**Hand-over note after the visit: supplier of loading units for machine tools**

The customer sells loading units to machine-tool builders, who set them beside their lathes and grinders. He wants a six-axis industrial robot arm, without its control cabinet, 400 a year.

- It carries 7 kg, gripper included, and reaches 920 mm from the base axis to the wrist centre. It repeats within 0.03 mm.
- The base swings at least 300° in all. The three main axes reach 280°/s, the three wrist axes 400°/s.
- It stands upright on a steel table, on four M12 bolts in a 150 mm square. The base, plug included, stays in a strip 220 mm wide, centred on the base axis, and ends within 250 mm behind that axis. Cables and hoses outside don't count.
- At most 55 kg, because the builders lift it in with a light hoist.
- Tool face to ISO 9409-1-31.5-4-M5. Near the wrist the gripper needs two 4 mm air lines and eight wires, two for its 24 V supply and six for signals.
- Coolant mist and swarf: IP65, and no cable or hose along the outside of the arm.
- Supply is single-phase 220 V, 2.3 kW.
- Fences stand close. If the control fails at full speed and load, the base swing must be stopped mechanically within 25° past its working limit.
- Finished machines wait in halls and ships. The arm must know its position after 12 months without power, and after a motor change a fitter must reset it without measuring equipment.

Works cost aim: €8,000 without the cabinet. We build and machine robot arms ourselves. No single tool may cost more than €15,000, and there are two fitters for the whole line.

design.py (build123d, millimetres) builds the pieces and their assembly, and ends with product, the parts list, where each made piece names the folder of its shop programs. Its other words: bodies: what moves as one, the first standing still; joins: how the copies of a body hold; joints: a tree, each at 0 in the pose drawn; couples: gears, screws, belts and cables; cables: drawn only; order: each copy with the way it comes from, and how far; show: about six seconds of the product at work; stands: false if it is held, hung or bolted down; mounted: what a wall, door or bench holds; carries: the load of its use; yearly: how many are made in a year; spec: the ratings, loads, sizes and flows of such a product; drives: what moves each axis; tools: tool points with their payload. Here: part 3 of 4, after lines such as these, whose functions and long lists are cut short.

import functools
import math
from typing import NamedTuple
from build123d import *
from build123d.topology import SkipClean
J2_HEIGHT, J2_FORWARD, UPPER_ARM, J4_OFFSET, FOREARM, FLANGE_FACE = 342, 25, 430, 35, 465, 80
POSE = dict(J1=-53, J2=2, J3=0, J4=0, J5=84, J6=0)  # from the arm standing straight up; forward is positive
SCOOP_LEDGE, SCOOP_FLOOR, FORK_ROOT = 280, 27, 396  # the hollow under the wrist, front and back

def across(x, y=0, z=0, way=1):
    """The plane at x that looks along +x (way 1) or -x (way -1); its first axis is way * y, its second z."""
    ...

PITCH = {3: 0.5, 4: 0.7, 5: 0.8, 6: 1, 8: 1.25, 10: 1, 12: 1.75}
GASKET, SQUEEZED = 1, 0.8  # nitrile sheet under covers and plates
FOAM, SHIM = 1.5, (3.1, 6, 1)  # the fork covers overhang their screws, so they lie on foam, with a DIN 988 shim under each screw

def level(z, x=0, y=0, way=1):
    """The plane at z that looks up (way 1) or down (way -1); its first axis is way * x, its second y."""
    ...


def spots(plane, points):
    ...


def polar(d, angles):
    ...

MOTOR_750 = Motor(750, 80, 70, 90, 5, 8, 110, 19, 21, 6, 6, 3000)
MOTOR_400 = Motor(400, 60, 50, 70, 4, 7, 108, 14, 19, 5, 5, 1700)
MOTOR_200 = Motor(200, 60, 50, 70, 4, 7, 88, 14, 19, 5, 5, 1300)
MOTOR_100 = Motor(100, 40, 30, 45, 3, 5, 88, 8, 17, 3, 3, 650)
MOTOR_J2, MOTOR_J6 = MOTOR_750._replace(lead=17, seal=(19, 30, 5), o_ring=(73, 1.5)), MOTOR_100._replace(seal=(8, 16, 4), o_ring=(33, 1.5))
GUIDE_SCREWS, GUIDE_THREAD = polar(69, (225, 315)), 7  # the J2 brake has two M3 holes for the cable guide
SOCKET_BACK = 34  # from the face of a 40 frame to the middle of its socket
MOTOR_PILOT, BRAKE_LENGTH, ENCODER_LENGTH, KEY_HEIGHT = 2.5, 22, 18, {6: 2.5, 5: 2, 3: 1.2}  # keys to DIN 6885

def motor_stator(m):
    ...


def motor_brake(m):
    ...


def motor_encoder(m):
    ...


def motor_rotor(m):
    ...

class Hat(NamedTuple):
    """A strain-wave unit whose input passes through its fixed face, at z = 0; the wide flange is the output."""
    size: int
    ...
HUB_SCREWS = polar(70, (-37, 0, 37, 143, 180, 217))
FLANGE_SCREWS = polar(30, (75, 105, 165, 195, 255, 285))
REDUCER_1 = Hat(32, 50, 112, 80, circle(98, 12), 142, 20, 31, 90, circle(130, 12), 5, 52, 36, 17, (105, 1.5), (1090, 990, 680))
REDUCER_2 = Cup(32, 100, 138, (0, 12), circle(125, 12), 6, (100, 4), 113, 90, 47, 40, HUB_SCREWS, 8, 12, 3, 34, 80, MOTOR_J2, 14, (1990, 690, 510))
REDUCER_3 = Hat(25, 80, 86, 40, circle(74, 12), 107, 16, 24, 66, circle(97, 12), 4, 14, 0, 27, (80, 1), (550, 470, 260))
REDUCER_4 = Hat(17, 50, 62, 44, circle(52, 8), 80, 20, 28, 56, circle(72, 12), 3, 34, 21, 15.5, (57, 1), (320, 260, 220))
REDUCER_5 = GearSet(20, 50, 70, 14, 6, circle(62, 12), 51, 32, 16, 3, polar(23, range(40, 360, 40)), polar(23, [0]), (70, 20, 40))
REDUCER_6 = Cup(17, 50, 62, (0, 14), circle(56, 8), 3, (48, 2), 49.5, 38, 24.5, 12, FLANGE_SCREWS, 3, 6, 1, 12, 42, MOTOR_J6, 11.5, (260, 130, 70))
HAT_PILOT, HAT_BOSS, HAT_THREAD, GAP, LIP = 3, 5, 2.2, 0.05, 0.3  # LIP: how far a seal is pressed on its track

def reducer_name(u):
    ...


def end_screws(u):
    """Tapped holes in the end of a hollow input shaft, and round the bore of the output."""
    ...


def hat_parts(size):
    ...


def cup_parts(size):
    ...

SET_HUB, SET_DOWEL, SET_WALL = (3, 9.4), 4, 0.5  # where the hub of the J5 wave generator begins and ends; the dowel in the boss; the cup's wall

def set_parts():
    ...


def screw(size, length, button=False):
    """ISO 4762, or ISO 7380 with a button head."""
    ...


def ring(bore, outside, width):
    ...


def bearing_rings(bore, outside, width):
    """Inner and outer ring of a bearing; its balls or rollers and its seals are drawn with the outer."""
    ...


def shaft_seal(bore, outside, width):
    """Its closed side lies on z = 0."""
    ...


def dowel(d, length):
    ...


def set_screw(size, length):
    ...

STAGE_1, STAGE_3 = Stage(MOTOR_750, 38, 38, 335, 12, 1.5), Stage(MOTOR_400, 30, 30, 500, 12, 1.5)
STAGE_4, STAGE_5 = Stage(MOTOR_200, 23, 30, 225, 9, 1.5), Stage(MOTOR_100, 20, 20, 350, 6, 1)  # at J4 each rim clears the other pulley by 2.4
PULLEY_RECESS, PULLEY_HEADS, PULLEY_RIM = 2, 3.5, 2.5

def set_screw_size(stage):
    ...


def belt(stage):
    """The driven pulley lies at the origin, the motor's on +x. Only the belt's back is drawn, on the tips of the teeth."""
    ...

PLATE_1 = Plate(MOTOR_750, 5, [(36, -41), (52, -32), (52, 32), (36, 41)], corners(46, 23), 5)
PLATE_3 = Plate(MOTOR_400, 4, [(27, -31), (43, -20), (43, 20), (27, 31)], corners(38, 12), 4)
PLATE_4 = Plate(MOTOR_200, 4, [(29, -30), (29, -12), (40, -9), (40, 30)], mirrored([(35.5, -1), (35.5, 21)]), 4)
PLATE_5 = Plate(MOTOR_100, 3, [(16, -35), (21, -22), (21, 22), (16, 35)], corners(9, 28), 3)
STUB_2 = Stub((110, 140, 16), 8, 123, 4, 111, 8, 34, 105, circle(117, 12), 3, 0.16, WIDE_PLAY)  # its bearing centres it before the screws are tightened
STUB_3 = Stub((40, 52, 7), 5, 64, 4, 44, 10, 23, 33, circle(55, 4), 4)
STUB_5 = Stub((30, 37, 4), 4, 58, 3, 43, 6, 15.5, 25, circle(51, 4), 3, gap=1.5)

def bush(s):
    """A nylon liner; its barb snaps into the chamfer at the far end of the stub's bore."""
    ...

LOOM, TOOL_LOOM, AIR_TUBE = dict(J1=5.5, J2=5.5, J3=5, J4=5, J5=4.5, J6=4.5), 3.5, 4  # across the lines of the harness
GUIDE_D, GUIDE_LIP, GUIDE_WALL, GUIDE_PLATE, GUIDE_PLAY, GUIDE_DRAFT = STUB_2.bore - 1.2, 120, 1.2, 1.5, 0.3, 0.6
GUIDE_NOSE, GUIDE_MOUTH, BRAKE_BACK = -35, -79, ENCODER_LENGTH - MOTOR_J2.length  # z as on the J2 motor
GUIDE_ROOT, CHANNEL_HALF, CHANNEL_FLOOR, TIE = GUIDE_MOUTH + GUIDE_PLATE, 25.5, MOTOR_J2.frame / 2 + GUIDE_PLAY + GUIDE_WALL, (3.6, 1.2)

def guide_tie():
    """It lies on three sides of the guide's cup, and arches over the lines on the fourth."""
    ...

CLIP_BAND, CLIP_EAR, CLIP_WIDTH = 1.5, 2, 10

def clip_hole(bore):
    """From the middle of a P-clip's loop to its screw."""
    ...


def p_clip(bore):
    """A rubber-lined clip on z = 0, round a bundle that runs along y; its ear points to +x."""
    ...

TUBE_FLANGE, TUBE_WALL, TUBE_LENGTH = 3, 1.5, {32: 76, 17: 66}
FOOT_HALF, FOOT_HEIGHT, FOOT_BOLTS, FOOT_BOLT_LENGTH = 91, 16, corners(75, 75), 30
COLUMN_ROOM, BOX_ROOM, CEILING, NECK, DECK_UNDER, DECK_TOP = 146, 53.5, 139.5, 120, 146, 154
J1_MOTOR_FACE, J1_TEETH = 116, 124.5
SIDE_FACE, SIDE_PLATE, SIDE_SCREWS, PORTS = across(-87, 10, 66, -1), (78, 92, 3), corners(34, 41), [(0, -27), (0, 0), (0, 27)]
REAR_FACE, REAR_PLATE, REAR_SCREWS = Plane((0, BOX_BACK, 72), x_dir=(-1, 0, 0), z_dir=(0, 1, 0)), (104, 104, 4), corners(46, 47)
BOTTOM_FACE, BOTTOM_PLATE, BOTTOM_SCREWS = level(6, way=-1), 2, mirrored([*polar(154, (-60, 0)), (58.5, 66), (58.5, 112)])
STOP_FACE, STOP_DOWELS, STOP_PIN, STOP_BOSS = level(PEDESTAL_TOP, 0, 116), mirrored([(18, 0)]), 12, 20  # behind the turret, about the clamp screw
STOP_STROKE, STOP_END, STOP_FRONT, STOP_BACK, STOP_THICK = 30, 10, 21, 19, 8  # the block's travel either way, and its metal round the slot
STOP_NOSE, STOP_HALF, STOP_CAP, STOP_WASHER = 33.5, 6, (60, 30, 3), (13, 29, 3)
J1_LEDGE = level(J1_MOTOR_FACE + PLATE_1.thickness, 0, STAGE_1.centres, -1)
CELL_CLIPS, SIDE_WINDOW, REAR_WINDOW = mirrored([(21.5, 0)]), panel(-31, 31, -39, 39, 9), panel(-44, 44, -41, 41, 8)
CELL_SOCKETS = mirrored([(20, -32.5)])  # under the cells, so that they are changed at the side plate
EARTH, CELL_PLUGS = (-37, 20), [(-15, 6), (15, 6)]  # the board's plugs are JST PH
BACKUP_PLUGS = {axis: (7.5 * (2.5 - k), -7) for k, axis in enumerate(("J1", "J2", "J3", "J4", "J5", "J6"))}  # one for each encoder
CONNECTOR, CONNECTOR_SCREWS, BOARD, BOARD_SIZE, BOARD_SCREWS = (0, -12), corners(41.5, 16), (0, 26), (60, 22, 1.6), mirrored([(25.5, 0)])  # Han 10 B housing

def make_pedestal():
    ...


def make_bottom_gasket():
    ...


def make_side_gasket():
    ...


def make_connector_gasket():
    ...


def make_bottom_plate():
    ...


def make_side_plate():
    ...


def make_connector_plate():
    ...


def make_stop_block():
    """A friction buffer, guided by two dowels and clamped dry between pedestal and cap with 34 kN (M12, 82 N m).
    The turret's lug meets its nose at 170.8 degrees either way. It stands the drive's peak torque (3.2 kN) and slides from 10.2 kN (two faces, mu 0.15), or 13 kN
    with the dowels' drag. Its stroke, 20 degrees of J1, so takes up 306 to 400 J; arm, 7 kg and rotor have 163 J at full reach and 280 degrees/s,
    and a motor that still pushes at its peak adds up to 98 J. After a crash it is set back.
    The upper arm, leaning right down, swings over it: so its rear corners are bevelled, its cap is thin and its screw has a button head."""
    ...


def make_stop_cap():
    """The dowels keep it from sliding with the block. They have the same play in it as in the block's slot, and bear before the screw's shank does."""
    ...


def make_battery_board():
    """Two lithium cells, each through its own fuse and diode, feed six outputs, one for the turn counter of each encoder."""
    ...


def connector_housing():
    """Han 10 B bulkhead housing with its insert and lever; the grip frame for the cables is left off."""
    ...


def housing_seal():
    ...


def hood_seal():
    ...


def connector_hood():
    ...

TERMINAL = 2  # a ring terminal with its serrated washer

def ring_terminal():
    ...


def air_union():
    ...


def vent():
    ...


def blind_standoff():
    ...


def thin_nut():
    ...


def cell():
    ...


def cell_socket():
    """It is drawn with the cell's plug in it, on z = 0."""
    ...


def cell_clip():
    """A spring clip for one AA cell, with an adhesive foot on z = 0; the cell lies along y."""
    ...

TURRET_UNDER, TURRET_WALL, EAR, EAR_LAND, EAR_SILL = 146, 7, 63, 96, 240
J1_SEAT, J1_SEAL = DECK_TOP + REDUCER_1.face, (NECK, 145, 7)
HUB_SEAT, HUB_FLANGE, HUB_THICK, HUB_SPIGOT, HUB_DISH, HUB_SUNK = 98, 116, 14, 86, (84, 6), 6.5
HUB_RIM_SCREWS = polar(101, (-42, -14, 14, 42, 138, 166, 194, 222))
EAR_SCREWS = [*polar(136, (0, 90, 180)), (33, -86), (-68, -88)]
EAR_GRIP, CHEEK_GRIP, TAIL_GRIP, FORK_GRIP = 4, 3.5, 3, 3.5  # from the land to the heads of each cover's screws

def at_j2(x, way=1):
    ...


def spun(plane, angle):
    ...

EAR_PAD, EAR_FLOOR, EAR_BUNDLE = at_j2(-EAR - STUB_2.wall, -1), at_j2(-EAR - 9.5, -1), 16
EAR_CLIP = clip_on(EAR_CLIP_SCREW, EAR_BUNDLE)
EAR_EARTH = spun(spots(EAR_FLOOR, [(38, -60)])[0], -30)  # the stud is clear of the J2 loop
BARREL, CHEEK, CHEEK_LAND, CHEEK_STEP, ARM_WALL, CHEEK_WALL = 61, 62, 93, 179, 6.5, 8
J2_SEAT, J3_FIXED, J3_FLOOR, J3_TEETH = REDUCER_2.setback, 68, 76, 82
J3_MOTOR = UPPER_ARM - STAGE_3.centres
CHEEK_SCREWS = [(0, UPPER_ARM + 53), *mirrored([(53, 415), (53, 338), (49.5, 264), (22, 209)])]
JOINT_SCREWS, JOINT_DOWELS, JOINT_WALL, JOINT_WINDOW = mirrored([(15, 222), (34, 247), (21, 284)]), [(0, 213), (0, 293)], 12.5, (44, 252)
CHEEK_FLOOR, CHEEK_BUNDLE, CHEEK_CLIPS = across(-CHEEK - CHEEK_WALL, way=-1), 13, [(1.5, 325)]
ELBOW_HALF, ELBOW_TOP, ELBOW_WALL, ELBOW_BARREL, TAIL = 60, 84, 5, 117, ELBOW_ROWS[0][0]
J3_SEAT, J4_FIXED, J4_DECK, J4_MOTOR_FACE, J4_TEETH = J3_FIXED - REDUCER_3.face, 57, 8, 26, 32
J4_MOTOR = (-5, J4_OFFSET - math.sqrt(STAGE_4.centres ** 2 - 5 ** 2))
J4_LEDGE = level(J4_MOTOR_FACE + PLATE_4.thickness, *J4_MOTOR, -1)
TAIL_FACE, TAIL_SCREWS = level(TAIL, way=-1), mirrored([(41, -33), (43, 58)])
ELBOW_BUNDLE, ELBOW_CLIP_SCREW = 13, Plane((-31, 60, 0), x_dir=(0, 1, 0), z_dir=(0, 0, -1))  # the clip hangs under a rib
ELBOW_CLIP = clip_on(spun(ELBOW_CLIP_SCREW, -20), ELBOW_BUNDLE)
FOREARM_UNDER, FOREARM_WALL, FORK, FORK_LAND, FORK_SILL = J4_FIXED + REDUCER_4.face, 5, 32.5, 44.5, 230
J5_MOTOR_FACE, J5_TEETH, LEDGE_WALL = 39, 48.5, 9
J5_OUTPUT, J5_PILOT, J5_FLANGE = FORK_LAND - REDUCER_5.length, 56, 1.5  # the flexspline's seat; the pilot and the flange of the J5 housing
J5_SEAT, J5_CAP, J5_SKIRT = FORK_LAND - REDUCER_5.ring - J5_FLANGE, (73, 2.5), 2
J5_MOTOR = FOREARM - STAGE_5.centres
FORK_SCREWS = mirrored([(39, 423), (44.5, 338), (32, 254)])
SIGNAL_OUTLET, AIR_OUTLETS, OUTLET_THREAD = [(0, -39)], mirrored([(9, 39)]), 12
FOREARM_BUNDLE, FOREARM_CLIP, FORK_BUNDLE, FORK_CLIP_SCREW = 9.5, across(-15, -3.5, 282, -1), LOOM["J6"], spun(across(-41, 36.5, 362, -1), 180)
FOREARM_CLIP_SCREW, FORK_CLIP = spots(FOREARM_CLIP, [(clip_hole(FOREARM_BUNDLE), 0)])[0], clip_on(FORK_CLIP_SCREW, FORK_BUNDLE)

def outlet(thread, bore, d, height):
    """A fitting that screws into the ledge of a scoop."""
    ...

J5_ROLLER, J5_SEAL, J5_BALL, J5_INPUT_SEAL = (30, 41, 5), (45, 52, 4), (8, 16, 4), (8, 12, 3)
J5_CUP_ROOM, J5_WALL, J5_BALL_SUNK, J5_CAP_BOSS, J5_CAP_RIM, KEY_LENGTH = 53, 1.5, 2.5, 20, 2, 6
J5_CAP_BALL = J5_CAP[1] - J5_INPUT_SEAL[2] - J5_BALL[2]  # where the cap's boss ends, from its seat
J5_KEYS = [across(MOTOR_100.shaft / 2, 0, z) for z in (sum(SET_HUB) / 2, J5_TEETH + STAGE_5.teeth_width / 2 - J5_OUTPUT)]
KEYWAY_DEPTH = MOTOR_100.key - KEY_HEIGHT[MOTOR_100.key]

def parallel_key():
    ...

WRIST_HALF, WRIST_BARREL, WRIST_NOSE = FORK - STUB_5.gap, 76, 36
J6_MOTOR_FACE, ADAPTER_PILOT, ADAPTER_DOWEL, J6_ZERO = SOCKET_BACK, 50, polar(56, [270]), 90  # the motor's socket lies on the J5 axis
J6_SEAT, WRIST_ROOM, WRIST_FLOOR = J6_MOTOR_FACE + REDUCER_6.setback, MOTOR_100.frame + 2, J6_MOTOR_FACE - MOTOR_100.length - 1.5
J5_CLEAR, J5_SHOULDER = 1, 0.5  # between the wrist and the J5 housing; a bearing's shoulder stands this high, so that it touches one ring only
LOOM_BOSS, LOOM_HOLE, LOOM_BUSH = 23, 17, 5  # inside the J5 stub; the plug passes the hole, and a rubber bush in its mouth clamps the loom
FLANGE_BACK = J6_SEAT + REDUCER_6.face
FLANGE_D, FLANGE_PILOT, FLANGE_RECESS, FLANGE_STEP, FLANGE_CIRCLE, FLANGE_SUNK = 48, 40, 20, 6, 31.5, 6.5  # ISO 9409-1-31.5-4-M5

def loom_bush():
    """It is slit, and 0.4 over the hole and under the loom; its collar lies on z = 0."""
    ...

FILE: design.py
# ---------------------------------------------------------------- where everything goes
TABLE_TOP = FOOT_BOLT_LENGTH - (FOOT_HEIGHT - 1)  # the foot bolts reach this far into the steel table that the arm stands on
FRAME = {"base": Pos(0, 0, TABLE_TOP)}
FRAME["turret"] = FRAME["base"] * Rot(0, 0, POSE["J1"])
FRAME["upper arm"] = FRAME["turret"] * Pos(0, -J2_FORWARD, J2_HEIGHT) * Rot(POSE["J2"], 0, 0)
FRAME["elbow"] = FRAME["upper arm"] * Pos(0, 0, UPPER_ARM) * Rot(POSE["J3"], 0, 0)
FRAME["forearm"] = FRAME["elbow"] * Pos(0, J4_OFFSET, 0) * Rot(0, 0, POSE["J4"])
FRAME["wrist"] = FRAME["forearm"] * Pos(0, 0, FOREARM) * Rot(POSE["J5"], 0, 0)
FRAME["flange"] = FRAME["wrist"] * Rot(0, 0, POSE["J6"])
LINKS = list(FRAME)
AT, BODY, PIECES, SHAPE = {}, {}, {}, {}
YELLOW, BLACK, CAST, BAR = "#f2bd00 paint", "black paint", "aluminium A356", "aluminium 6061-T6"
UP, DOWN, RIGHT, LEFT, BACK, FRONT = (0, 0, 1), (0, 0, -1), (1, 0, 0), (-1, 0, 0), (0, 1, 0), (0, -1, 0)


def point(link, *p):
    return [round(v, 4) for v in (FRAME[link] * Pos(*p)).position]


def way(link, v):
    return [round(c, 6) for c in (FRAME[link] * Pos(*v)).position - FRAME[link].position]


def place(name, link, planes, body=None):
    for plane in planes if isinstance(planes, list) else [planes]:
        AT.setdefault(name, []).append(FRAME[link] * plane.location)
        BODY.setdefault(body or link, []).append(f"{name}-{len(AT[name])}")


def made(name, material, finish, link, planes=Plane.XY, body=None):
    PIECES[name] = {"folder": name.lower().replace(" ", "_"), "material": material, "finish": finish}
    place(name, link, planes, body)


def bought(name, what, shape, link, planes, body=None, **words):
    """shape: a function that draws it."""
    PIECES[name], SHAPE[name] = {"bought": what, **words}, shape
    place(name, link, planes, body)


def screws(name, size, length, link, plane, points, body=None, button=False, **words):
    bought(name, f"{'ISO7380' if button else 'ISO4762'} M{size}x{length}", lambda: screw(size, length, button), link, spots(plane, points), body, **words)


def threads(points, size, mouth, end):
    return [{"male": False, "d": size, "pitch": PITCH[size], "from": [x, y, mouth], "to": [x, y, end]} for x, y in points]


def o_ring(name, bore, cord, link, plane):
    """Its groove lies above the plane."""
    bought(name, f"ORING {bore}x{cord}", lambda: Solid.make_torus((bore + cord) / 2, cord / 2), link, plane.offset(0.4 * cord))


def servo(axis, m, link, plane, length):
    tapped_in = {"rotor": threads([(0, 0)], m.tap, m.stick_out, m.stick_out - m.tap_depth), "brake": threads(GUIDE_SCREWS, 3, BRAKE_BACK, BRAKE_BACK + GUIDE_THREAD) if m.lead else []}
    for part, shape, share, finish in (("stator", motor_stator, 0.55, "black paint"), ("brake", motor_brake, 0.2, "dark grey paint"),
                                       ("encoder", motor_encoder, 0.05, "#a02020 plastic"), ("rotor", motor_rotor, 0.2, "steel")):
        bought(f"{axis} motor {part}", m.name, functools.partial(shape, m), link, plane, f"{axis} rotor" if part == "rotor" else None,
               grams=round(share * m.grams), finish=finish, material="PA6-GF30" if part == "encoder" else "steel", threads=tapped_in.get(part, []))
    if m.seal:  # its lip faces the grease
        bought(f"{axis} motor seal", m.name, lambda: shaft_seal(*m.seal), link, plane.offset(MOTOR_PILOT - m.seal[2]), grams=1, finish="black rubber", material="rubber NBR")
        o_ring(f"{axis} motor O-ring", *m.o_ring, link, plane)
    screws(f"{axis} motor screw", m.screw, length, link, Plane(plane.offset(-m.flange).origin, plane.x_dir, -plane.z_dir), m.holes)


def reducer(axis, u, fixed, moving):
    """fixed, moving: (link, plane) of the circular spline and of the output."""
    hat = isinstance(u, Hat)
    parts, top = functools.partial(hat_parts if hat else cup_parts, u.size), u.face + HAT_BOSS
    tapped_in = [threads(u.fixed, u.screw, 0, HAT_THREAD * u.screw), threads(end_screws(u), 3, top, top - 5.5) if u.bore else [],
                 threads(end_screws(u), 3, -u.stick_out, 8 - u.stick_out) if u.bore else [], []] if hat else [[], threads(u.out, u.out_screw, u.face, u.face - u.out_depth), [], []]
    for k, (part, (link, plane)) in enumerate((("circular spline", fixed), ("flexspline", moving), ("wave generator", fixed), ("reducer seal", moving if hat else fixed))):
        body = f"{axis} {'input' if hat else 'rotor'}" if k == 2 else None
        finish = "black rubber" if k == 3 else YELLOW if (axis, k) == ("J6", 0) else "steel"
        bought(f"{axis} {part}", reducer_name(u), lambda k=k: parts()[k], link, plane, body, grams=(*u.grams, 1)[k], finish=finish,
               material="rubber NBR" if k == 3 else "steel", threads=tapped_in[k])
    if hat:
        o_ring(f"{axis} O-ring", *u.o_ring, *fixed)
    else:  # the motor's bearings take the wave generator's thrust, either way
        screws(f"{axis} shaft screw", u.motor.tap, u.web + 2 * u.motor.tap, fixed[0], fixed[1].offset(u.shaft_end + u.web), [(0, 0)], f"{axis} rotor")


def belt_stage(axis, stage, link, driven, driver, names, teeth_up):
    """driven, driver: the planes of the two pulleys; teeth_up: the plane where their teeth begin."""
    made(names[0], BAR, "aluminium", link, driven, f"{axis} input")
    made(names[1], BAR, "aluminium", link, driver, f"{axis} rotor")
    toward = teeth_up.to_local_coords(driver.origin)
    bought(f"{axis} belt", f"timing belt HTD {stage.belt}-5M-{stage.width}", lambda: belt(stage), link,
           spun(teeth_up.offset(0.5), math.degrees(math.atan2(toward.Y, toward.X))), material="rubber", finish="black rubber", grams=stage.belt * stage.width / 250)
    size, tip = set_screw_size(stage), stage.motor.shaft / 2 + KEY_HEIGHT[stage.motor.key]
    length = {6: 12, 5: 6, 3: 6}[stage.motor.key]
    for plane, body in ((driver, "rotor"), (driven, "input"))[:1 + (names[0] == names[1])]:
        bought(f"{axis} set screw", f"ISO4026 M{size}x{length}", lambda: set_screw(size, length), link, Plane(plane.location * across(tip + length, 0, stage.teeth_width / 2).location), f"{axis} {body}")


def lip_seal(axis, sizes, link, plane, play=0):
    bore, outside, width = sizes
    bought(f"{axis} lip seal", f"radial shaft seal with dust lip {bore} x {outside} x {width}, NBR", lambda: shaft_seal(bore, outside + play, width), link, plane,
           material="rubber NBR", finish="black rubber", grams=round(1e-3 * (outside ** 2 - bore ** 2) * width, 1))


def bearing(name, kind, sizes, inner, outer):
    """inner, outer: (link, plane), and the body if it is not the link, of each ring."""
    bore, outside, width = sizes
    for k, (part, share, at) in enumerate((("inner", 0.35, inner), ("outer", 0.65, outer))):
        bought(f"{name} bearing {part} ring", f"{kind}, {bore} x {outside} x {width}", lambda k=k: bearing_rings(*sizes)[k], *at, material="steel", finish="steel",
               grams=round(share * 4.2e-3 * (outside ** 2 - bore ** 2) * width))


def support(axis, s, number, link, plane, outer, seat_plane, length, button=False):
    """The second side of a joint: the stub on one link, the bearing's outer ring and the seal in the next."""
    bore, outside, width = s.bearing
    made(f"{axis} stub", "steel C45", "blackened steel", link, plane)
    screws(f"{axis} stub screw", s.screw, length, link, plane.offset(s.thickness), s.holes, button=button)
    bearing(axis, f"sealed ball bearing {number}-2RS", s.bearing, (link, plane.offset(-s.length)), (outer, seat_plane.offset(-s.seat[1])))
    lip_seal(axis, (bore, outside, s.seal), outer, Plane(seat_plane.offset(width + s.seal - s.seat[1]).origin, seat_plane.x_dir, -seat_plane.z_dir), s.seat_play)


def seal(name, link, planes, material="rubber NBR"):
    made(name, material, "black rubber", link, planes)


def liner(axis, s, link, plane):
    bought(f"{axis} cable bush", f"nylon snap bushing for a {s.bore} mm bore", lambda: bush(s), link, plane, material="PA6", finish="black plastic", grams=2)


def cable_clips(name, bore, link, planes):
    bought(name, f"rubber-lined steel P-clip for a {bore} mm bundle", lambda: p_clip(bore), link, planes, material="steel", finish="zinc steel", grams=5)
    for plane in planes:
        screws("Clip screw", 3, 6, link, plane.offset(CLIP_EAR), [(clip_hole(bore), 0)], button=True)


def earth(link, plane):
    bought("Earth terminal", "crimp ring terminal M4 with serrated washer, for 2.5 mm2", ring_terminal, link, plane, material="copper", finish="zinc steel", grams=1)
    screws("Earth screw", 4, 6, link, plane.offset(TERMINAL), [(0, 0)], button=True)


def hollow_input(axis, u, stage, link, plane, pulley_plane, length, moving, moving_plane):
    screws(f"{axis} pulley screw", 3, length, link, pulley_plane.offset(stage.teeth_width - PULLEY_HEADS), end_screws(u), f"{axis} input")
    made(f"{axis} cable tube", "acetal (POM)", "white plastic", moving, moving_plane.offset(u.face + HAT_BOSS))
    screws(f"{axis} tube screw", 3, 8, moving, moving_plane.offset(u.face + HAT_BOSS + TUBE_FLANGE), end_screws(u))


# pedestal and J1
made("Pedestal", "cast iron", BLACK, "base")
screws("Foot bolt", 12, FOOT_BOLT_LENGTH, "base", level(FOOT_HEIGHT - 1), FOOT_BOLTS)
BOTTOM_IN, SIDE_IN, REAR_IN = (face.offset(SQUEEZED) for face in (BOTTOM_FACE, SIDE_FACE, REAR_FACE))
for name, face in (("Bottom gasket", BOTTOM_FACE), ("Side gasket", SIDE_FACE), ("Connector gasket", REAR_FACE)):
    seal(name, "base", face)
made("Bottom plate", "steel DC01", "zinc steel", "base", BOTTOM_IN)
screws("Bottom screw", 4, 8, "base", BOTTOM_IN.offset(BOTTOM_PLATE), BOTTOM_SCREWS, button=True)
made("Side plate", "steel DC01", BLACK, "base", SIDE_IN)
screws("Side plate screw", 4, 10, "base", SIDE_IN.offset(SIDE_PLATE[2]), SIDE_SCREWS, button=True)
bought("Air union", "push-in bulkhead union for 4 mm tube, M12x1, with sealing ring", air_union, "base", spots(SIDE_IN.offset(SIDE_PLATE[2]), PORTS[::2]), material="brass", finish="chrome", grams=16,
       threads=[{"male": True, "d": 12, "pitch": 1, "from": [0, 0, 0], "to": [0, 0, -16]}])
bought("Vent", "membrane vent M12x1, IP67, with sealing ring", vent, "base", spots(SIDE_IN.offset(SIDE_PLATE[2]), PORTS[1:2]), material="brass", finish="chrome", grams=14,
       threads=[{"male": True, "d": 12, "pitch": 1, "from": [0, 0, 0], "to": [0, 0, -12]}])
bought("Union nut", "ISO4035 M12x1", thin_nut, "base", spots(SIDE_IN.offset(-6), PORTS))
CLIP_FACE = across(*SIDE_IN.origin)
bought("Cell clip", "self-adhesive spring clip for one AA cell", cell_clip, "base", spots(CLIP_FACE, CELL_CLIPS), material="PA6", finish="black plastic", grams=2)

bought("Cell", "lithium cell ER14505, 3.6 V 2.4 Ah, with lead and keyed plug", cell, "base",
       [level(CLIP_FACE.origin.Z - 25, CLIP_FACE.origin.X + 10, CLIP_FACE.origin.Y + u) for u, _ in CELL_CLIPS], material="steel", finish="#1f6fc0 plastic", grams=19)
bought("Cell socket", "keyed two-pole in-line socket, JST PH, on an adhesive foot", cell_socket, "base", spots(CLIP_FACE, CELL_SOCKETS), material="PA6", finish="white plastic", grams=0.5)
made("Connector plate", "steel DC01", BLACK, "base", REAR_IN)
REAR_OUT = REAR_IN.offset(REAR_PLATE[2])
CONNECTOR_FACE, BOARD_FACE = spots(REAR_OUT, [CONNECTOR])[0], spots(REAR_OUT.offset(-8), [BOARD])[0]
screws("Connector plate screw", 4, 10, "base", REAR_OUT, REAR_SCREWS)
HAN = "heavy-duty connector Han 10 B, IP65, modular insert of 20 poles 500 V 16 A and 36 poles 50 V 4 A, bulkhead housing with grip frame and seals, and latching hood"
bought("Connector housing", HAN, connector_housing, "base", CONNECTOR_FACE, material="aluminium", finish="light grey paint", grams=160)
bought("Connector hood", HAN, connector_hood, "base", CONNECTOR_FACE.offset(26), material="aluminium", finish="light grey paint", grams=210)
for name, shape, up in (("Housing seal", housing_seal, 0), ("Hood seal", hood_seal, 26 - SQUEEZED)):
    bought(name, HAN, shape, "base", CONNECTOR_FACE.offset(up), material="rubber NBR", finish="black rubber", grams=1.5)
screws("Connector screw", 4, 8, "base", CONNECTOR_FACE.offset(4), CONNECTOR_SCREWS)
BOARD_UNDER = Plane(BOARD_FACE.origin, -BOARD_FACE.x_dir, -BOARD_FACE.z_dir)
bought("Board standoff", "blind self-clinching standoff M3x8", blind_standoff, "base", spots(BOARD_UNDER.offset(-8), BOARD_SCREWS), material="steel", finish="zinc steel", grams=0.55,
       threads=threads([(0, 0)], 3, 8, 2))
made("Battery board", "FR4", "green plastic", "base", BOARD_UNDER)
screws("Board screw", 3, 6, "base", BOARD_UNDER.offset(BOARD_SIZE[2]), BOARD_SCREWS)
earth("base", Plane(spots(REAR_IN, [EARTH])[0].origin, -REAR_IN.x_dir, -REAR_IN.z_dir))
made("Stop block", "wear steel 450 HB", "blackened steel", "base", STOP_FACE)
STOP_TOP = STOP_FACE.offset(STOP_THICK + STOP_CAP[2])
made("Stop cap", "mild steel S235", "blackened steel", "base", STOP_FACE.offset(STOP_THICK))
bought("Stop dowel", "hardened dowel pin ISO 8734, 12 x 28", lambda: dowel(STOP_PIN, 28), "base", spots(STOP_TOP.offset(-28.2), STOP_DOWELS), material="steel", finish="steel", grams=25)
bought("Stop washer", "conical spring washer DIN 6796 for M12, pressed flat", lambda: ring(*STOP_WASHER), "base", STOP_TOP, material="steel", finish="blackened steel", grams=12)
bought("Stop screw", "button head screw ISO 7380-1, M12 x 35, class 010.9", lambda: screw(12, 35, button=True), "base", STOP_TOP.offset(STOP_WASHER[2]),
       material="steel", finish="blackened steel", grams=36, threads=[{"male": True, "d": 12, "pitch": PITCH[12], "from": [0, 0, 0], "to": [0, 0, -35]}])
J1_MOTOR, J1_PULLEY = level(J1_MOTOR_FACE, 0, STAGE_1.centres), level(J1_TEETH + STAGE_1.teeth_width, way=-1)
servo("J1", MOTOR_750, "base", spun(J1_MOTOR, 180), 14)
made("J1 motor plate", "mild steel S235", "zinc steel", "base", J1_MOTOR)
screws("J1 plate screw", 5, 14, "base", J1_LEDGE.offset(PLATE_1.thickness), PLATE_1.slots)
belt_stage("J1", STAGE_1, "base", J1_PULLEY, spun(level(J1_TEETH, 0, STAGE_1.centres), 180), ("J1 hollow pulley", "J1 motor pulley"), level(J1_TEETH))
reducer("J1", REDUCER_1, ("base", level(DECK_TOP)), ("turret", level(DECK_TOP)))
screws("J1 spline screw", 5, 18, "base", level(DECK_UNDER, way=-1), REDUCER_1.fixed)
hollow_input("J1", REDUCER_1, STAGE_1, "base", level(DECK_TOP), J1_PULLEY, 16, "turret", level(DECK_TOP))

# turret and J2
made("Turret", CAST, YELLOW, "turret")
screws("J1 output screw", 5, 20, "turret", level(DECK_TOP + REDUCER_1.under, way=-1), REDUCER_1.out)
lip_seal("J1", J1_SEAL, "turret", level(TURRET_UNDER + 0.5))
made("J2 hub", "steel C45", YELLOW, "turret", at_j2(HUB_SEAT))
screws("Hub rim screw", 6, 20, "turret", at_j2(HUB_SEAT + HUB_THICK - HUB_SUNK), HUB_RIM_SCREWS, finish=YELLOW)
screws("J2 output screw", 8, 55, "turret", at_j2(HUB_SEAT + HUB_THICK - HUB_DISH[1]), HUB_SCREWS, finish=YELLOW)
support("J2", STUB_2, 6822, "turret", EAR_PAD, "upper arm", across(-BARREL, way=-1), 10, button=True)
cable_clips("Ear cable clip", EAR_BUNDLE, "turret", [EAR_CLIP])
earth("turret", EAR_EARTH)
seal("Ear gasket", "turret", at_j2(-EAR_LAND, -1))
made("Ear cover", CAST, YELLOW, "turret")
screws("Ear cover screw", 4, 12, "turret", at_j2(-EAR_LAND - EAR_GRIP, -1), EAR_SCREWS)
reducer("J2", REDUCER_2, ("upper arm", spun(across(J2_SEAT), 180)), ("turret", at_j2(J2_SEAT)))
screws("J2 spline screw", 6, 25, "upper arm", across(J2_SEAT + REDUCER_2.span[1]), REDUCER_2.fixed)
J2_MOTOR = spun(across(0), 180)
servo("J2", MOTOR_J2, "upper arm", J2_MOTOR, 16)
made("J2 cable guide", "PA6", "white plastic", "upper arm", J2_MOTOR)
screws("Guide screw", 3, 6, "upper arm", Plane(J2_MOTOR.offset(BRAKE_BACK - GUIDE_PLATE).origin, -J2_MOTOR.x_dir, -J2_MOTOR.z_dir), GUIDE_SCREWS, button=True)
bought("Guide tie", "cable tie 3.6 x 370, PA66, heat-stabilised", guide_tie, "upper arm", J2_MOTOR.offset(GUIDE_MOUTH - TIE[0]), material="PA6", finish="black plastic", grams=1.6)

# upper arm and J3
made("Upper arm", CAST, YELLOW, "upper arm")
made("Left cheek", CAST, YELLOW, "upper arm")
bought("Cheek dowel", "ISO2338 6x16", lambda: dowel(6, 16), "upper arm", spots(across(-CHEEK + 8, way=-1), JOINT_DOWELS))
screws("Cheek screw", 6, 20, "upper arm", CHEEK_FLOOR, JOINT_SCREWS)
made("Cheek cover", CAST, YELLOW, "upper arm", [Plane.XY, spun(Plane.XY, 180)])
cable_clips("Cheek cable clip", CHEEK_BUNDLE, "upper arm", spots(CHEEK_FLOOR, CHEEK_CLIPS))
for side in (1, -1):
    seal("Cheek gasket", "upper arm", across(side * CHEEK_LAND, way=side))
    screws("Cheek cover screw", 4, 10, "upper arm", across(side * (CHEEK_LAND + CHEEK_GRIP), way=side), CHEEK_SCREWS, button=True)
servo("J3", MOTOR_400, "upper arm", spun(across(J3_FLOOR, 0, J3_MOTOR), 180), 12)
made("J3 motor plate", "mild steel S235", "zinc steel", "upper arm", across(J3_FLOOR, 0, J3_MOTOR))
screws("J3 plate screw", 4, 12, "upper arm", across(J3_FLOOR + PLATE_3.thickness, 0, J3_MOTOR), PLATE_3.slots)
belt_stage("J3", STAGE_3, "upper arm", spun(across(J3_TEETH, 0, UPPER_ARM), 180), across(J3_TEETH + STAGE_3.teeth_width, 0, J3_MOTOR, -1), ("J3 pulley", "J3 pulley"), across(J3_TEETH, 0, UPPER_ARM))
reducer("J3", REDUCER_3, ("upper arm", across(J3_FIXED, 0, UPPER_ARM, -1)), ("elbow", across(J3_FIXED, way=-1)))
screws("J3 spline screw", 4, 16, "upper arm", across(J3_FLOOR, 0, UPPER_ARM), REDUCER_3.fixed)
support("J3", STUB_3, 6808, "upper arm", across(-CHEEK - STUB_3.wall, 0, UPPER_ARM, -1), "elbow", across(-ELBOW_HALF, way=-1), 12)
liner("J3", STUB_3, "upper arm", across(-CHEEK - STUB_3.wall, 0, UPPER_ARM, -1))

# elbow and J4
made("Elbow", CAST, YELLOW, "elbow")
screws("J3 output screw", 4, 16, "elbow", across(J3_FIXED - REDUCER_3.under), REDUCER_3.out)
cable_clips("Elbow cable clip", ELBOW_BUNDLE, "elbow", [ELBOW_CLIP])
seal("Elbow gasket", "elbow", TAIL_FACE)
made("Elbow cover", CAST, YELLOW, "elbow")
screws("Elbow cover screw", 3, 8, "elbow", TAIL_FACE.offset(TAIL_GRIP), TAIL_SCREWS, button=True)
J4_PULLEY = level(J4_TEETH + STAGE_4.teeth_width, 0, J4_OFFSET, -1)
servo("J4", MOTOR_200, "elbow", level(J4_MOTOR_FACE, *J4_MOTOR), 12)
made("J4 motor plate", "mild steel S235", "zinc steel", "elbow", level(J4_MOTOR_FACE, *J4_MOTOR))
screws("J4 plate screw", 4, 12, "elbow", J4_LEDGE.offset(PLATE_4.thickness), PLATE_4.slots)
belt_stage("J4", STAGE_4, "elbow", J4_PULLEY, level(J4_TEETH, *J4_MOTOR), ("J4 hollow pulley", "J4 motor pulley"), level(J4_TEETH, 0, J4_OFFSET))
reducer("J4", REDUCER_4, ("elbow", level(J4_FIXED, 0, J4_OFFSET)), ("forearm", level(J4_FIXED)))
screws("J4 spline screw", 3, 14, "elbow", level(J4_FIXED - J4_DECK, 0, J4_OFFSET, -1), REDUCER_4.fixed)
hollow_input("J4", REDUCER_4, STAGE_4, "elbow", level(J4_FIXED, 0, J4_OFFSET), J4_PULLEY, 12, "forearm", level(J4_FIXED))

# forearm and J5
made("Forearm", CAST, YELLOW, "forearm")
screws("J4 output screw", 3, 14, "forearm", level(J4_FIXED + REDUCER_4.under, way=-1), REDUCER_4.out)
cable_clips("Forearm cable clip", FOREARM_BUNDLE, "forearm", [FOREARM_CLIP])
cable_clips("Fork cable clip", FORK_BUNDLE, "forearm", [FORK_CLIP])
made("Fork cover", CAST, YELLOW, "forearm", [Plane.XY, spun(Plane.XY, 180)])
for side in (1, -1):
    seal("Fork gasket", "forearm", across(side * FORK_LAND, way=side), "foam")
    bought("Fork shim", "shim washer DIN 988, 3 x 6 x 1", lambda: ring(*SHIM), "forearm", spots(across(side * FORK_LAND, way=side), FORK_SCREWS), material="steel", finish="steel", grams=0.2)
    screws("Fork cover screw", 3, 10, "forearm", across(side * (FORK_LAND + FORK_GRIP), way=side), FORK_SCREWS, button=True)
for name, what, points, sizes, grams in (("Tool socket", "M8 panel socket, 8 poles, 30 V 1.5 A, M10x1 thread with sealing ring", SIGNAL_OUTLET, (10, 7, 12, 12), 12),
                                         ("Air outlet", "self-closing push-in union for 4 mm tube, M8 thread with sealing ring", AIR_OUTLETS, (8, 4, 11, 11), 8)):
    bought(name, what, functools.partial(outlet, *sizes), "forearm", spots(level(SCOOP_LEDGE), points), material="brass", finish="chrome", grams=grams,
           threads=[{"male": True, "d": sizes[0], "pitch": PITCH[sizes[0]], "from": [0, 0, 0], "to": [0, 0, -OUTLET_THREAD]}])
servo("J5", MOTOR_100, "forearm", spun(across(J5_MOTOR_FACE, 0, J5_MOTOR), 180), 8)
made("J5 motor plate", "mild steel S235", "zinc steel", "forearm", across(J5_MOTOR_FACE, 0, J5_MOTOR))
screws("J5 plate screw", 3, 8, "forearm", across(J5_MOTOR_FACE + PLATE_5.thickness, 0, J5_MOTOR), PLATE_5.slots)
belt_stage("J5", STAGE_5, "forearm", spun(across(J5_TEETH, 0, FOREARM), 180), across(J5_TEETH + STAGE_5.teeth_width, 0, J5_MOTOR, -1), ("J5 pulley", "J5 pulley"), across(J5_TEETH, 0, FOREARM))
J5_FIXED, J5_HUB, J5_COVER = across(J5_OUTPUT, 0, FOREARM), across(J5_OUTPUT), across(FORK_LAND, 0, FOREARM)
J5_SHAFT = spun(J5_FIXED, 180)
for k, (part, at) in enumerate((("circular spline", ("forearm", J5_FIXED)), ("flexspline", ("wrist", J5_HUB)), ("wave generator", ("forearm", J5_SHAFT, "J5 input")))):
    bought(f"J5 {part}", reducer_name(REDUCER_5), lambda k=k: set_parts()[k], *at, grams=REDUCER_5.grams[k], finish="steel", material="steel")
made("J5 housing", "steel C45", "blackened steel", "forearm", J5_FIXED)
made("J5 cap", BAR, "aluminium", "forearm", J5_COVER)
screws("J5 spline screw", 3, 14, "forearm", J5_COVER.offset(J5_CAP_RIM), REDUCER_5.fixed)
made("J5 input shaft", "steel C45", "steel", "forearm", J5_SHAFT, "J5 input")
bought("J5 key", "parallel key DIN 6885 A, 3 x 3 x 6", parallel_key, "forearm", [Plane(J5_SHAFT.location * key.offset(-KEYWAY_DEPTH).location) for key in J5_KEYS], "J5 input",
       material="steel", finish="steel", grams=0.4)
bearing("J5 output", "crossed-roller bearing", J5_ROLLER, ("wrist", J5_HUB.offset(-J5_ROLLER[2])), ("forearm", J5_FIXED.offset(-J5_ROLLER[2])))
bearing("J5 hub", "ball bearing 618/8", J5_BALL, ("forearm", J5_FIXED.offset(-J5_BALL_SUNK), "J5 input"), ("wrist", J5_HUB.offset(-J5_BALL_SUNK)))
bearing("J5 cap", "ball bearing 618/8", J5_BALL, ("forearm", J5_COVER.offset(J5_CAP_BALL), "J5 input"), ("forearm", J5_COVER.offset(J5_CAP_BALL)))
lip_seal("J5 output", J5_SEAL, "wrist", across(J5_OUTPUT - J5_ROLLER[2] - J5_SHOULDER + J5_SEAL[2], way=-1))
lip_seal("J5 input", J5_INPUT_SEAL, "forearm", across(FORK_LAND + J5_CAP[1], 0, FOREARM, -1))
support("J5", STUB_5, 6706, "forearm", across(-FORK - STUB_5.wall, 0, FOREARM, -1), "wrist", across(-WRIST_HALF, way=-1), 8)

# wrist and J6
made("Wrist body", CAST, YELLOW, "wrist")
screws("J5 output screw", 4, 12, "wrist", J5_HUB.offset(REDUCER_5.floor), REDUCER_5.out)  # friction under them holds 52 N m (3 N m each, mu 0.15), beside the dowel
bought("J5 output dowel", "ISO2338 4x8", lambda: dowel(SET_DOWEL, 8), "wrist", spots(J5_HUB.offset(REDUCER_5.floor - 8), REDUCER_5.dowel))
bought("Loom bush", f"slit rubber clamp bush for a {FORK_BUNDLE} mm cable in a {LOOM_HOLE} mm hole", loom_bush, "wrist", across(-WRIST_HALF, way=-1), material="rubber NBR", finish="black rubber", grams=2)
made("J6 adapter", BAR, YELLOW, "wrist", level(WRIST_NOSE))
bought("Adapter dowel", "ISO2338 3x8", lambda: dowel(3, 8), "wrist", spots(level(WRIST_NOSE - 4.5), ADAPTER_DOWEL))
servo("J6", MOTOR_J6, "wrist", spun(level(J6_MOTOR_FACE), 90), 10)
reducer("J6", REDUCER_6, ("wrist", spun(level(J6_SEAT), 90)), ("flange", spun(level(J6_SEAT), J6_ZERO)))
screws("J6 spline screw", 3, 30, "wrist", level(J6_SEAT + REDUCER_6.span[1]), REDUCER_6.fixed, finish=YELLOW)
made("Tool flange", "steel C45", "blackened steel", "flange", spun(level(FLANGE_BACK), J6_ZERO))
screws("Flange screw", 3, 12, "flange", spun(level(FLANGE_BACK + FLANGE_SUNK), J6_ZERO), FLANGE_SCREWS)


# ---------------------------------------------------------------- harness
def route(d, finish, **legs):
    """legs: the points that the cable passes in each link, in that link's own frame."""
    stations = [(link.replace("_", " "), Vector(point(link.replace("_", " "), *p))) for link, points in legs.items() for p in points]
    chords = [b - a for (_, a), (_, b) in zip(stations, stations[1:])]
    headings = [(a * b.length ** 2 + b * a.length ** 2).normalized() for a, b in zip(chords, chords[1:])]
    first, last = (2 * chord.normalized() * chord.normalized().dot(heading) - heading for chord, heading in ((chords[0], headings[0]), (chords[-1], headings[-1])))
    return {"d": d, "finish": finish, "through": [[link, list(p), [round(c, 4) for c in heading]] for (link, p), heading in zip(stations, (first, *headings, last))]}


def service_loop(x, z, r, turn, drop, side):
    """A loop in the plane x, about a joint at the height z. It rises on that side of y, arches over the axis on the radius r, turns back on the radius turn
    at drop below the axis, and bends into the stub."""
    over = [(x, side * y, z + up) for y, up in polar(2 * r, range(0, 181, 30))]
    back = [(x, side * (turn - r + y), z - drop + up) for y, up in polar(2 * turn, range(180, 361, 30))]
    dive = [(x + turn + out, side * (2 * turn - r) * (turn - up) / drop, z - turn + up) for out, up in polar(2 * turn, (180, 150, 120))]
    return [(x, side * r, z - drop / 2), *over, (x, -side * r, z - drop / 2), *back, *dive]


J5_LOOP = service_loop(-51, FOREARM, 27, 20, 82, 1)
J3_LOOP = [(-78.1, -1.5, 318), (-78.1, -1.5, 332), (-81, -8, 348), (-86, -21, 364), (-89, -33, 383), *service_loop(-92, UPPER_ARM + 1, 36, 24, 49, -1), (-68, 0, UPPER_ARM + 1)]
J3_LAY, J3_TWIST = ("J5 motor", "air 1", "J6 motor", "air 2", "J4 motor", "tool signals"), (210, 160)
COIL_D, COIL_PITCH, COIL_START, COIL_ANGLES = 50, 36, 150, range(0, 721, 45)
J4_COIL = [(0, 0, 40), (0, 0, 70), (0, 0, 88), (-6, -8, 105), (-7, -13, 110), (-1, -24, 126), (9, -24, 137), (19, -17, 144),
           *((x, y, COIL_START + COIL_PITCH * angle / 360) for angle, (x, y) in zip(COIL_ANGLES, polar(COIL_D, COIL_ANGLES)))]
J4_LAY, J4_TWIST = ("tool signals", "J5 motor", "air 1", "J6 motor", "air 2"), (20, 180)


def laid(path, d, angle, twist):
    """One line of a bundle that follows the path, at that angle on a circle of d; the bundle turns evenly from one twist to the other."""
    centre, side, out = [Vector(p) for p in path], Vector(1, 0, 0), []
    for k, p in enumerate(centre):
        along = (centre[min(k + 1, len(centre) - 1)] - centre[max(k - 1, 0)]).normalized()
        side = (side - along * side.dot(along)).normalized()
        u, v = polar(d, [angle + twist[0] + (twist[1] - twist[0]) * k / (len(centre) - 1)])[0]
        out.append(tuple(p + side * u + along.cross(side) * v))
    return out


def in_j3_loop(line):
    """The three motor looms lie together, and the three thin lines in the furrows between them."""
    place = J3_LAY.index(line)
    return laid(J3_LOOP, (5.5, 9.5)[place % 2], 60 * place, J3_TWIST)


def in_j4_coil(line):
    """The five lines lie in a ring."""
    return laid(J4_COIL, 7.5, 72 * J4_LAY.index(line), J4_TWIST)


def battery_pair(axis, *points):
    """From its plug on the battery board into the sleeve of that axis's loom."""
    plug = BOARD_UNDER.from_local_coords((*BACKUP_PLUGS[axis], BOARD_SIZE[2]))
    return route(2, "black rubber", base=[tuple(plug), *points])


# From the base's connector the lines pass the J1 motor and twist in the J1 tube. In the left ear they lie in a free loop, 140 to 185 long, from the clip to the mouth
# of the guide under the J2 motor; the loop rolls in the wide back of the ear as the mouth goes round, and winds onto nothing. Behind the guide they climb both sides
# of the motor, the waist and the left cheek, and twist in the J3 stub, the J4 tube and the J5 stub. A clip, tie or bush holds them on both sides of J2, J3, J4 and J5.
# Under the left covers they lie in service loops, and in the forearm's neck in a laced coil, so that 450 is free at J3, 580 at J4 and 420 at J5,
# and none of these twists them more than 350 degrees a metre. Loops and coil are greased.
# The air tubes and the sockets' leads hang slack in the pedestal, so that the side plate comes away with its cells.
HARNESS = {
    "J1 motor": route(LOOM["J1"], "orange rubber", base=[(20, 128.8, 47), (39, 110, 42), (47, 87, 39), (41, 38, 26), (25, 29, 20), (0, 33.5, 15)]),
    "J2 motor": route(LOOM["J2"], "orange rubber",
        base=[(24, 128.8, 57), (37, 111, 53), (49, 73, 50), (41, 41, 56), (9, 7, 96), (5, 0, 118)],
        turret=[(10, 3, 172.5), (3, -2.5, 191.5), (-12.5, -12.5, 203), (-32.5, -21.5, 206), (-52.5, -26, 207), (-71.5, -36, 210.5), (-80, -48, 224.5),
            (-84, -48.5, 243.5), (-83.5, -39.5, 258), (-80, -14, 268.5)],
        upper_arm=[(-73, 29, -76), (-74.5, 46.5, -73), (-85, 56.5, -61), (-99.5, 48, -47.5), (-104.5, 29.5, -45), (-98.5, 7.5, -46.5), (-80.5, -2, -45),
            (-61.5, -3.5, -45), (-39, -2.5, -45.5), (-17, 0, -44.8)]),
    "J3 motor": route(LOOM["J3"], "orange rubber",
        base=[(24, 128.8, 65), (49, 58, 64), (44, 39, 66), (14, 2, 93), (6, -6, 113)],
        turret=[(7.5, -4, 171.5), (-3, -4, 190), (-19, -7.5, 204.5), (-37.5, -13.5, 209.5), (-57.5, -22.5, 212.5), (-73, -32, 219), (-81.5, -42, 234.5),
            (-82.5, -39.5, 249.5), (-82.5, -18.5, 262)],
        upper_arm=[(-83.5, 24.5, -77.5), (-88, 45.5, -73.5), (-96.5, 59.5, -62), (-105, 57, -44), (-107.5, 39.5, -35), (-103, 19.5, -38.5), (-93.5, 8.5, -43.5),
            (-71.5, 2, -44.5), (-47, 3, -46), (-27.5, 6, -47), (-8, 26.5, -47), (-5.5, 50, -25), (-6, 58, 6), (-8, 55, 32), (-12, 29, 102), (-13, 16, 142),
            (-22, 0, 226)]),
    "J4 motor": route(LOOM["J4"], "orange rubber",
        base=[(24, 128.8, 73), (44, 95, 72), (45, 32, 73), (15, -5, 93), (-2, -12, 123)],
        turret=[(6, -11, 144), (6.5, -10, 173), (-2.5, -12.5, 192), (-17.5, -18.5, 200), (-37, -27.5, 202.5), (-54.5, -35.5, 204), (-71.5, -45, 212.5),
            (-75.5, -51, 230.5), (-75, -49, 245), (-77.5, -31.5, 262.5), (-74.5, -12, 265)],
        upper_arm=[(-72.5, 30, -81), (-76, 51.5, -77), (-85.5, 63, -64.5), (-97.5, 59.5, -49), (-105, 40.5, -40), (-100, 22, -42), (-87.5, 11, -44.5), (-67, 7, -44.5),
            (-45, 8.5, -45.5), (-25, 14, -46), (-15, 27, -46), (-10, 56, -25), (-15, 53, 45), (-17, 41, 74), (-19, 22, 129), (-23, 11, 180), (-34, 8, 212),
            (-78, 8, 283), *in_j3_loop("J4 motor")],
        elbow=[(-48.5, 10.5, -6), (-43.5, 23, -10), (-37.5, 41, -11.5), (-13.5, 52, -13.5), (-1.5, 52.5, -19), (9.5, 46, -33), (7, 32.5, -46), (-5, 18.4, -52)]),
    "J5 motor": route(LOOM["J5"], "orange rubber",
        base=[(-24, 128.8, 50), (-46, 89, 46), (-49, 48, 46), (-31, 9, 64), (-11, -6, 114)],
        turret=[(-1, -12, 141), (-0.5, -8.5, 173), (-8.5, -8.5, 191), (-24.5, -13, 204), (-43.5, -21, 210.5), (-61, -29.5, 213), (-79, -38, 220), (-88, -44, 236.5),
            (-88, -41, 254.5), (-87.5, -21.5, 265.5)],
        upper_arm=[(-87.5, 21.5, -75.5), (-92.5, 41, -70), (-103, 46.5, -55), (-108.5, 32.5, -41.5), (-105.5, 13.5, -40.5), (-93, -2.5, -43.5), (-74, -8, -44.5),
            (-51.5, -8, -45.5), (-31, -9.5, -46.5), (-9, -28, -46), (-6, -53, -30), (-11, -46, 58), (-15, -17, 123), (-25, -2, 188), (-39, -2, 221), (-81, -4, 272),
            *in_j3_loop("J5 motor")],
        elbow=[(-50, 9.5, 2.5), (-43.5, 25.5, -0.5), (-38, 43.5, -5), (-20, 53.5, -4.5), (-7, 51, 4.5), (-0.5, 42, 22.5)],
        forearm=[*in_j4_coil("J5 motor"), (17, 14, 232), (1, 15, 246), (-9, 7, 254.5), (-20, -5, 271.5), (-20.5, -6, 287), (-12.5, -4.5, 301), (-1, -1.5, 311),
            (J5_MOTOR_FACE - SOCKET_BACK, 0, 323)]),
    "J6 motor": route(LOOM["J6"], "orange rubber",
        base=[(-24, 128.8, 57), (-40, 105, 54), (-50, 64, 52), (-39, 25, 63)],
        turret=[(1, 0, 145), (1.5, 0.5, 172.5), (-9.5, 0, 190.5), (-27.5, -4.5, 201), (-47, -12, 210), (-64.5, -23, 218.5), (-74.5, -36, 227.5), (-79.5, -48, 247.5),
            (-81.5, -44.5, 259.5), (-80.5, -26.5, 271)],
        upper_arm=[(-73, 22, -65.5), (-81.5, 36, -60.5), (-99.5, 35, -53), (-107.5, 13.5, -48.5), (-95, -6.5, -45), (-75.5, -12.5, -44), (-53.5, -13.5, -44.5),
            (-32, -15.5, -45), (-25.5, -19, -45), (-10, -44, -31), (-11, -55, -10), (-19, -48, 57), (-20, -31, 99), (-22, -6, 195), (-33, -4, 223), (-77, -3, 280),
            *in_j3_loop("J6 motor")],
        elbow=[(-50, 4, 0.5), (-42.5, 18, -2), (-34, 39, -5.5), (-16.5, 46.5, -5), (-4.5, 43.5, 4), (-1.5, 35, 23)],
        forearm=[*in_j4_coil("J6 motor"), (23.5, 14, 227), (9.5, 20.5, 235.5), (-4, 17, 245), (-14.5, 8.5, 256.5), (-21, 0, 272.5), (-22, -0.5, 291), (-35, 10, 310),
            (-44, 22, 335), (-44.8, 27.8, 356), (-44.8, 27.8, 368), *J5_LOOP],
        wrist=[(-WRIST_HALF, 0, 0), (-25, 0, 0), (-17, 0, 0)]),
    "tool signals": route(TOOL_LOOM, "black rubber",
        base=[(-24, 128.8, 64), (-51, 66, 62), (-40, 32, 67), (0, 5, 120)],
        turret=[(0.5, 5.5, 172), (-8, 2.5, 192.5), (-22, -6, 202), (-38.5, -19, 202.5), (-54.5, -32, 200.5), (-68.5, -44.5, 205), (-74.5, -54.5, 224),
            (-75.5, -53.5, 245.5), (-78, -41, 262), (-77, -26, 269.5)],
        upper_arm=[(-73, 19, -71), (-72, 40.5, -69.5), (-77, 59, -64.5), (-91.5, 67.5, -52), (-102, 55, -38.5), (-101.5, 38, -37.5), (-92, 18, -43),
            (-71.5, 11.5, -44), (-52, 12.5, -44.5), (-31, 16, -44), (-17, 29, -41), (-11, 52, -21), (-15, 59, -1), (-22, 49, 49), (-22, 25, 102), (-23, 10, 142),
            (-38, 3, 216), (-74, 3, 266), (-82, 3, 288), *in_j3_loop("tool signals")],
        elbow=[(-49, 12.5, -2.5), (-43, 29, -6.5), (-37, 46, -9), (-17, 54, -8), (-3, 49, 3), (3, 40, 21)],
        forearm=[*in_j4_coil("tool signals"), (14, 16.5, 226), (-1.5, 16.5, 233), (-11, 2, 237.5), (-9.5, -18.5, 242), (-2, -35, 253.5), (0, -39, 268)]),
    "air 1": route(AIR_TUBE, "blue plastic",
        base=[(-74.8, 10, 39), (-49, -4, 29), (1, -40, 44), (9, -10, 116), (10, -1, 142)],
        turret=[(-1, 10, 172.5), (-10.5, 7, 190), (-24, -0.5, 203.5), (-40.5, -11, 212.5), (-56, -23.5, 216.5), (-71.5, -37, 220), (-86.5, -47.5, 234.5),
            (-88, -48.5, 250.5), (-86, -37, 265), (-86.5, -12.5, 270.5)],
        upper_arm=[(-90, 26.5, -70), (-100.5, 35, -60), (-107.5, 29, -48), (-107, 5, -42.5), (-93.5, -11.5, -43.5), (-74.5, -17, -44), (-50, -18.5, -44.5),
            (-31, -21, -43.5), (-18, -37, -37), (-19, -58, 6), (-23, -54, 32), (-25, -26, 100), (-22, -12, 149), (-30, -7, 204), (-72, -9, 269), (-79, -8, 288),
            *in_j3_loop("air 1")],
        elbow=[(-53.5, 2.5, 6.5), (-43, 22, 5), (-37.5, 40, -1.5), (-22.5, 49, -3.5), (-9, 47.5, 4), (-3.5, 39, 21.5)],
        forearm=[*in_j4_coil("air 1"), (22, 14.5, 232), (8, 28.5, 242), (-5, 36.5, 253), (-9, 39, 268)]),
    "air 2": route(AIR_TUBE, "blue plastic",
        base=[(-74.8, 10, 93), (-61, 0, 74), (-18, -39, 60), (-3, -33, 86), (-5, -11, 115)],
        turret=[(-2, -3.5, 172.5), (-12, -5, 192.5), (-30, -10.5, 200), (-46.5, -21, 201.5), (-61.5, -33.5, 205.5), (-72.5, -42.5, 220), (-74.5, -45, 239.5),
            (-78, -34.5, 256), (-77, -11.5, 261.5)],
        upper_arm=[(-74, 31, -87), (-72, 53.5, -87.5), (-74.5, 68, -75.5), (-84, 70.5, -56), (-97, 58.5, -41), (-100, 41, -40.5), (-88, 20, -44), (-69, 15, -44),
            (-49.5, 17, -44.5), (-29, 22, -43), (-18, 36, -37), (-18, 57, -8), (-25, 57, 25), (-27, 36, 81), (-23, 15, 140), (-22, 4, 189), (-29, 3, 212),
            (-75, 2, 281), *in_j3_loop("air 2")],
        elbow=[(-47, 4.5, -4), (-40.5, 19.5, -6.5), (-33.5, 39, -10), (-15.5, 46.5, -9), (-1.5, 42, 1.5), (3, 34.5, 21.5)],
        forearm=[*in_j4_coil("air 2"), (23, 16.5, 223.5), (17, 29.5, 235.5), (11, 37, 251.5), (9, 39, 268)]),
    "earth": route(3, "green rubber", base=[(27, 128.8, 60), (31, 123, 70), (36, 128.8, 79)]),
    "turret earth": route(3, "green rubber",
        base=[(38, 128.8, 79), (49, 63, 81), (37, 16, 83), (14, -4, 108), (13, -6, 130)],
        turret=[(14, -1, 158), (13, -0.5, 179.5), (4.5, 5.5, 199), (-33, 14.5, 216.5), (-42, 13, 218), (-70.5, -9.5, 229), (-72, -39.5, 253), (-74.5, -56.5, 270.5)]),
    "J1 battery": battery_pair("J1", (18, 119.5, 84), (17, 117, 66), (20, 118, 52), (27.5, 122.5, 45.5)),
    "J2 battery": battery_pair("J2", (11.5, 119, 85), (13, 119.5, 72), (19, 121.5, 62), (29.5, 122, 55.5)),
    "J3 battery": battery_pair("J3", (7, 119, 89), (19, 114, 83), (27, 115, 71), (33, 118.5, 64)),

    "J4 battery": battery_pair("J4", (-1, 119, 92), (9, 115, 94), (25, 115, 88), (33, 117, 73)),
    "J5 battery": battery_pair("J5", (-11.5, 119, 85), (-13, 117, 68), (-20, 118, 54), (-31, 119.5, 49)),
    "J6 battery": battery_pair("J6", (-18, 119, 85), (-18, 120, 72), (-22, 121, 61), (-30.5, 121, 56)),
    "cell 1 plus": route(1.4, "red rubber", base=[(-77.8, 31.5, 91.5), (-66, 30, 89), (-64, 29, 74), (-65, 28, 65), (-75, 26, 34), (-81.8, 26, 33.5)]),
    "cell 1 minus": route(1.4, "black rubber", base=[(-77.8, 31.5, 41), (-79, 30, 38), (-81.8, 28, 33.5)]),
    "cell 2 plus": route(1.4, "red rubber", base=[(-77.8, -11.5, 91.5), (-68, -11, 92), (-64, -9, 74), (-65, -8, 65), (-75, -6, 34), (-81.8, -6, 33.5)]),
    "cell 2 minus": route(1.4, "black rubber", base=[(-77.8, -11.5, 41), (-79, -10, 38), (-81.8, -8, 33.5)]),
    "socket 1 plus": route(1.4, "red rubber",
        base=[(-81.8, 32, 33.5), (-62, 30, 31), (-42, 4, 22), (-44, -34, 24), (-51, -33, 56), (-58, -2, 77), (-51, 42, 97), (-47, 98, 100), (-34, 114, 101),
            (-20, 122, 103), (-16, 126.2, 104)]),
    "socket 1 minus": route(1.4, "black rubber",
        base=[(-81.8, 34, 33.5), (-62, 32, 29), (-40, 4, 20), (-42, -37, 23), (-48, -37, 54), (-57, 0, 75), (-50, 42, 94), (-46, 100, 97), (-34, 113, 98),
            (-19, 119, 101), (-14, 126.2, 104)]),
    "socket 2 plus": route(1.4, "red rubber",
        base=[(-81.8, -12, 33.5), (-64, -13, 31), (-44, -42, 22), (-30, -56, 48), (-48, -36, 82), (-54, 10, 102), (-49, 50, 104), (-46, 100, 105), (-34, 116, 106),
            (8, 118, 106), (14, 126.2, 104)]),
    "socket 2 minus": route(1.4, "black rubber",
        base=[(-81.8, -14, 33.5), (-64, -15, 29), (-44, -45, 19), (-28, -59, 48), (-47, -38, 85), (-52, 10, 105), (-46, 50, 106), (-45, 100, 108), (-32, 116, 109),
            (10, 117, 109), (16, 126.2, 104)]),
    "controller": route(16, "dark grey rubber", base=[(0, 218.8, 60), (0, 257, 44), (0, 273, 5)])}

if __name__ == "__main__":
    assembly = Compound(children=[
        AT["Pedestal"][0] * make_pedestal(),  # Pedestal-1
        *[at * piece for piece in [SHAPE["Foot bolt"]()] for at in AT["Foot bolt"]],  # Foot bolt
        AT["Bottom gasket"][0] * make_bottom_gasket(),  # Bottom gasket-1
        AT["Side gasket"][0] * make_side_gasket(),  # Side gasket-1
        AT["Connector gasket"][0] * make_connector_gasket(),  # Connector gasket-1
        AT["Bottom plate"][0] * make_bottom_plate(),  # Bottom plate-1
        *[at * piece for piece in [SHAPE["Bottom screw"]()] for at in AT["Bottom screw"]],  # Bottom screw
        AT["Side plate"][0] * make_side_plate(),  # Side plate-1
        *[at * piece for piece in [SHAPE["Side plate screw"]()] for at in AT["Side plate screw"]],  # Side plate screw
        *[at * piece for piece in [SHAPE["Air union"]()] for at in AT["Air union"]],  # Air union
        AT["Vent"][0] * SHAPE["Vent"](),  # Vent-1
        *[at * piece for piece in [SHAPE["Union nut"]()] for at in AT["Union nut"]],  # Union nut
        *[at * piece for piece in [SHAPE["Cell clip"]()] for at in AT["Cell clip"]],  # Cell clip
        *[at * piece for piece in [SHAPE["Cell"]()] for at in AT["Cell"]],  # Cell
        *[at * piece for piece in [SHAPE["Cell socket"]()] for at in AT["Cell socket"]],  # Cell socket
        AT["Connector plate"][0] * make_connector_plate(),  # Connector plate-1
        *[at * piece for piece in [SHAPE["Connector plate screw"]()] for at in AT["Connector plate screw"]],  # Connector plate screw
        AT["Connector housing"][0] * SHAPE["Connector housing"](),  # Connector housing-1
        AT["Connector hood"][0] * SHAPE["Connector hood"](),  # Connector hood-1
        AT["Housing seal"][0] * SHAPE["Housing seal"](),  # Housing seal-1
        AT["Hood seal"][0] * SHAPE["Hood seal"](),  # Hood seal-1
        *[at * piece for piece in [SHAPE["Connector screw"]()] for at in AT["Connector screw"]],  # Connector screw
        *[at * piece for piece in [SHAPE["Board standoff"]()] for at in AT["Board standoff"]],  # Board standoff
        AT["Battery board"][0] * make_battery_board(),  # Battery board-1
        *[at * piece for piece in [SHAPE["Board screw"]()] for at in AT["Board screw"]],  # Board screw
        *[at * piece for piece in [SHAPE["Earth terminal"]()] for at in AT["Earth terminal"]],  # Earth terminal
        *[at * piece for piece in [SHAPE["Earth screw"]()] for at in AT["Earth screw"]],  # Earth screw
        AT["Stop block"][0] * make_stop_block(),  # Stop block-1
        AT["Stop cap"][0] * make_stop_cap(),  # Stop cap-1
        *[at * piece for piece in [SHAPE["Stop dowel"]()] for at in AT["Stop dowel"]],  # Stop dowel
        AT["Stop washer"][0] * SHAPE["Stop washer"](),  # Stop washer-1
        AT["Stop screw"][0] * SHAPE["Stop screw"](),  # Stop screw-1
        AT["J1 motor stator"][0] * SHAPE["J1 motor stator"](),  # J1 motor stator-1
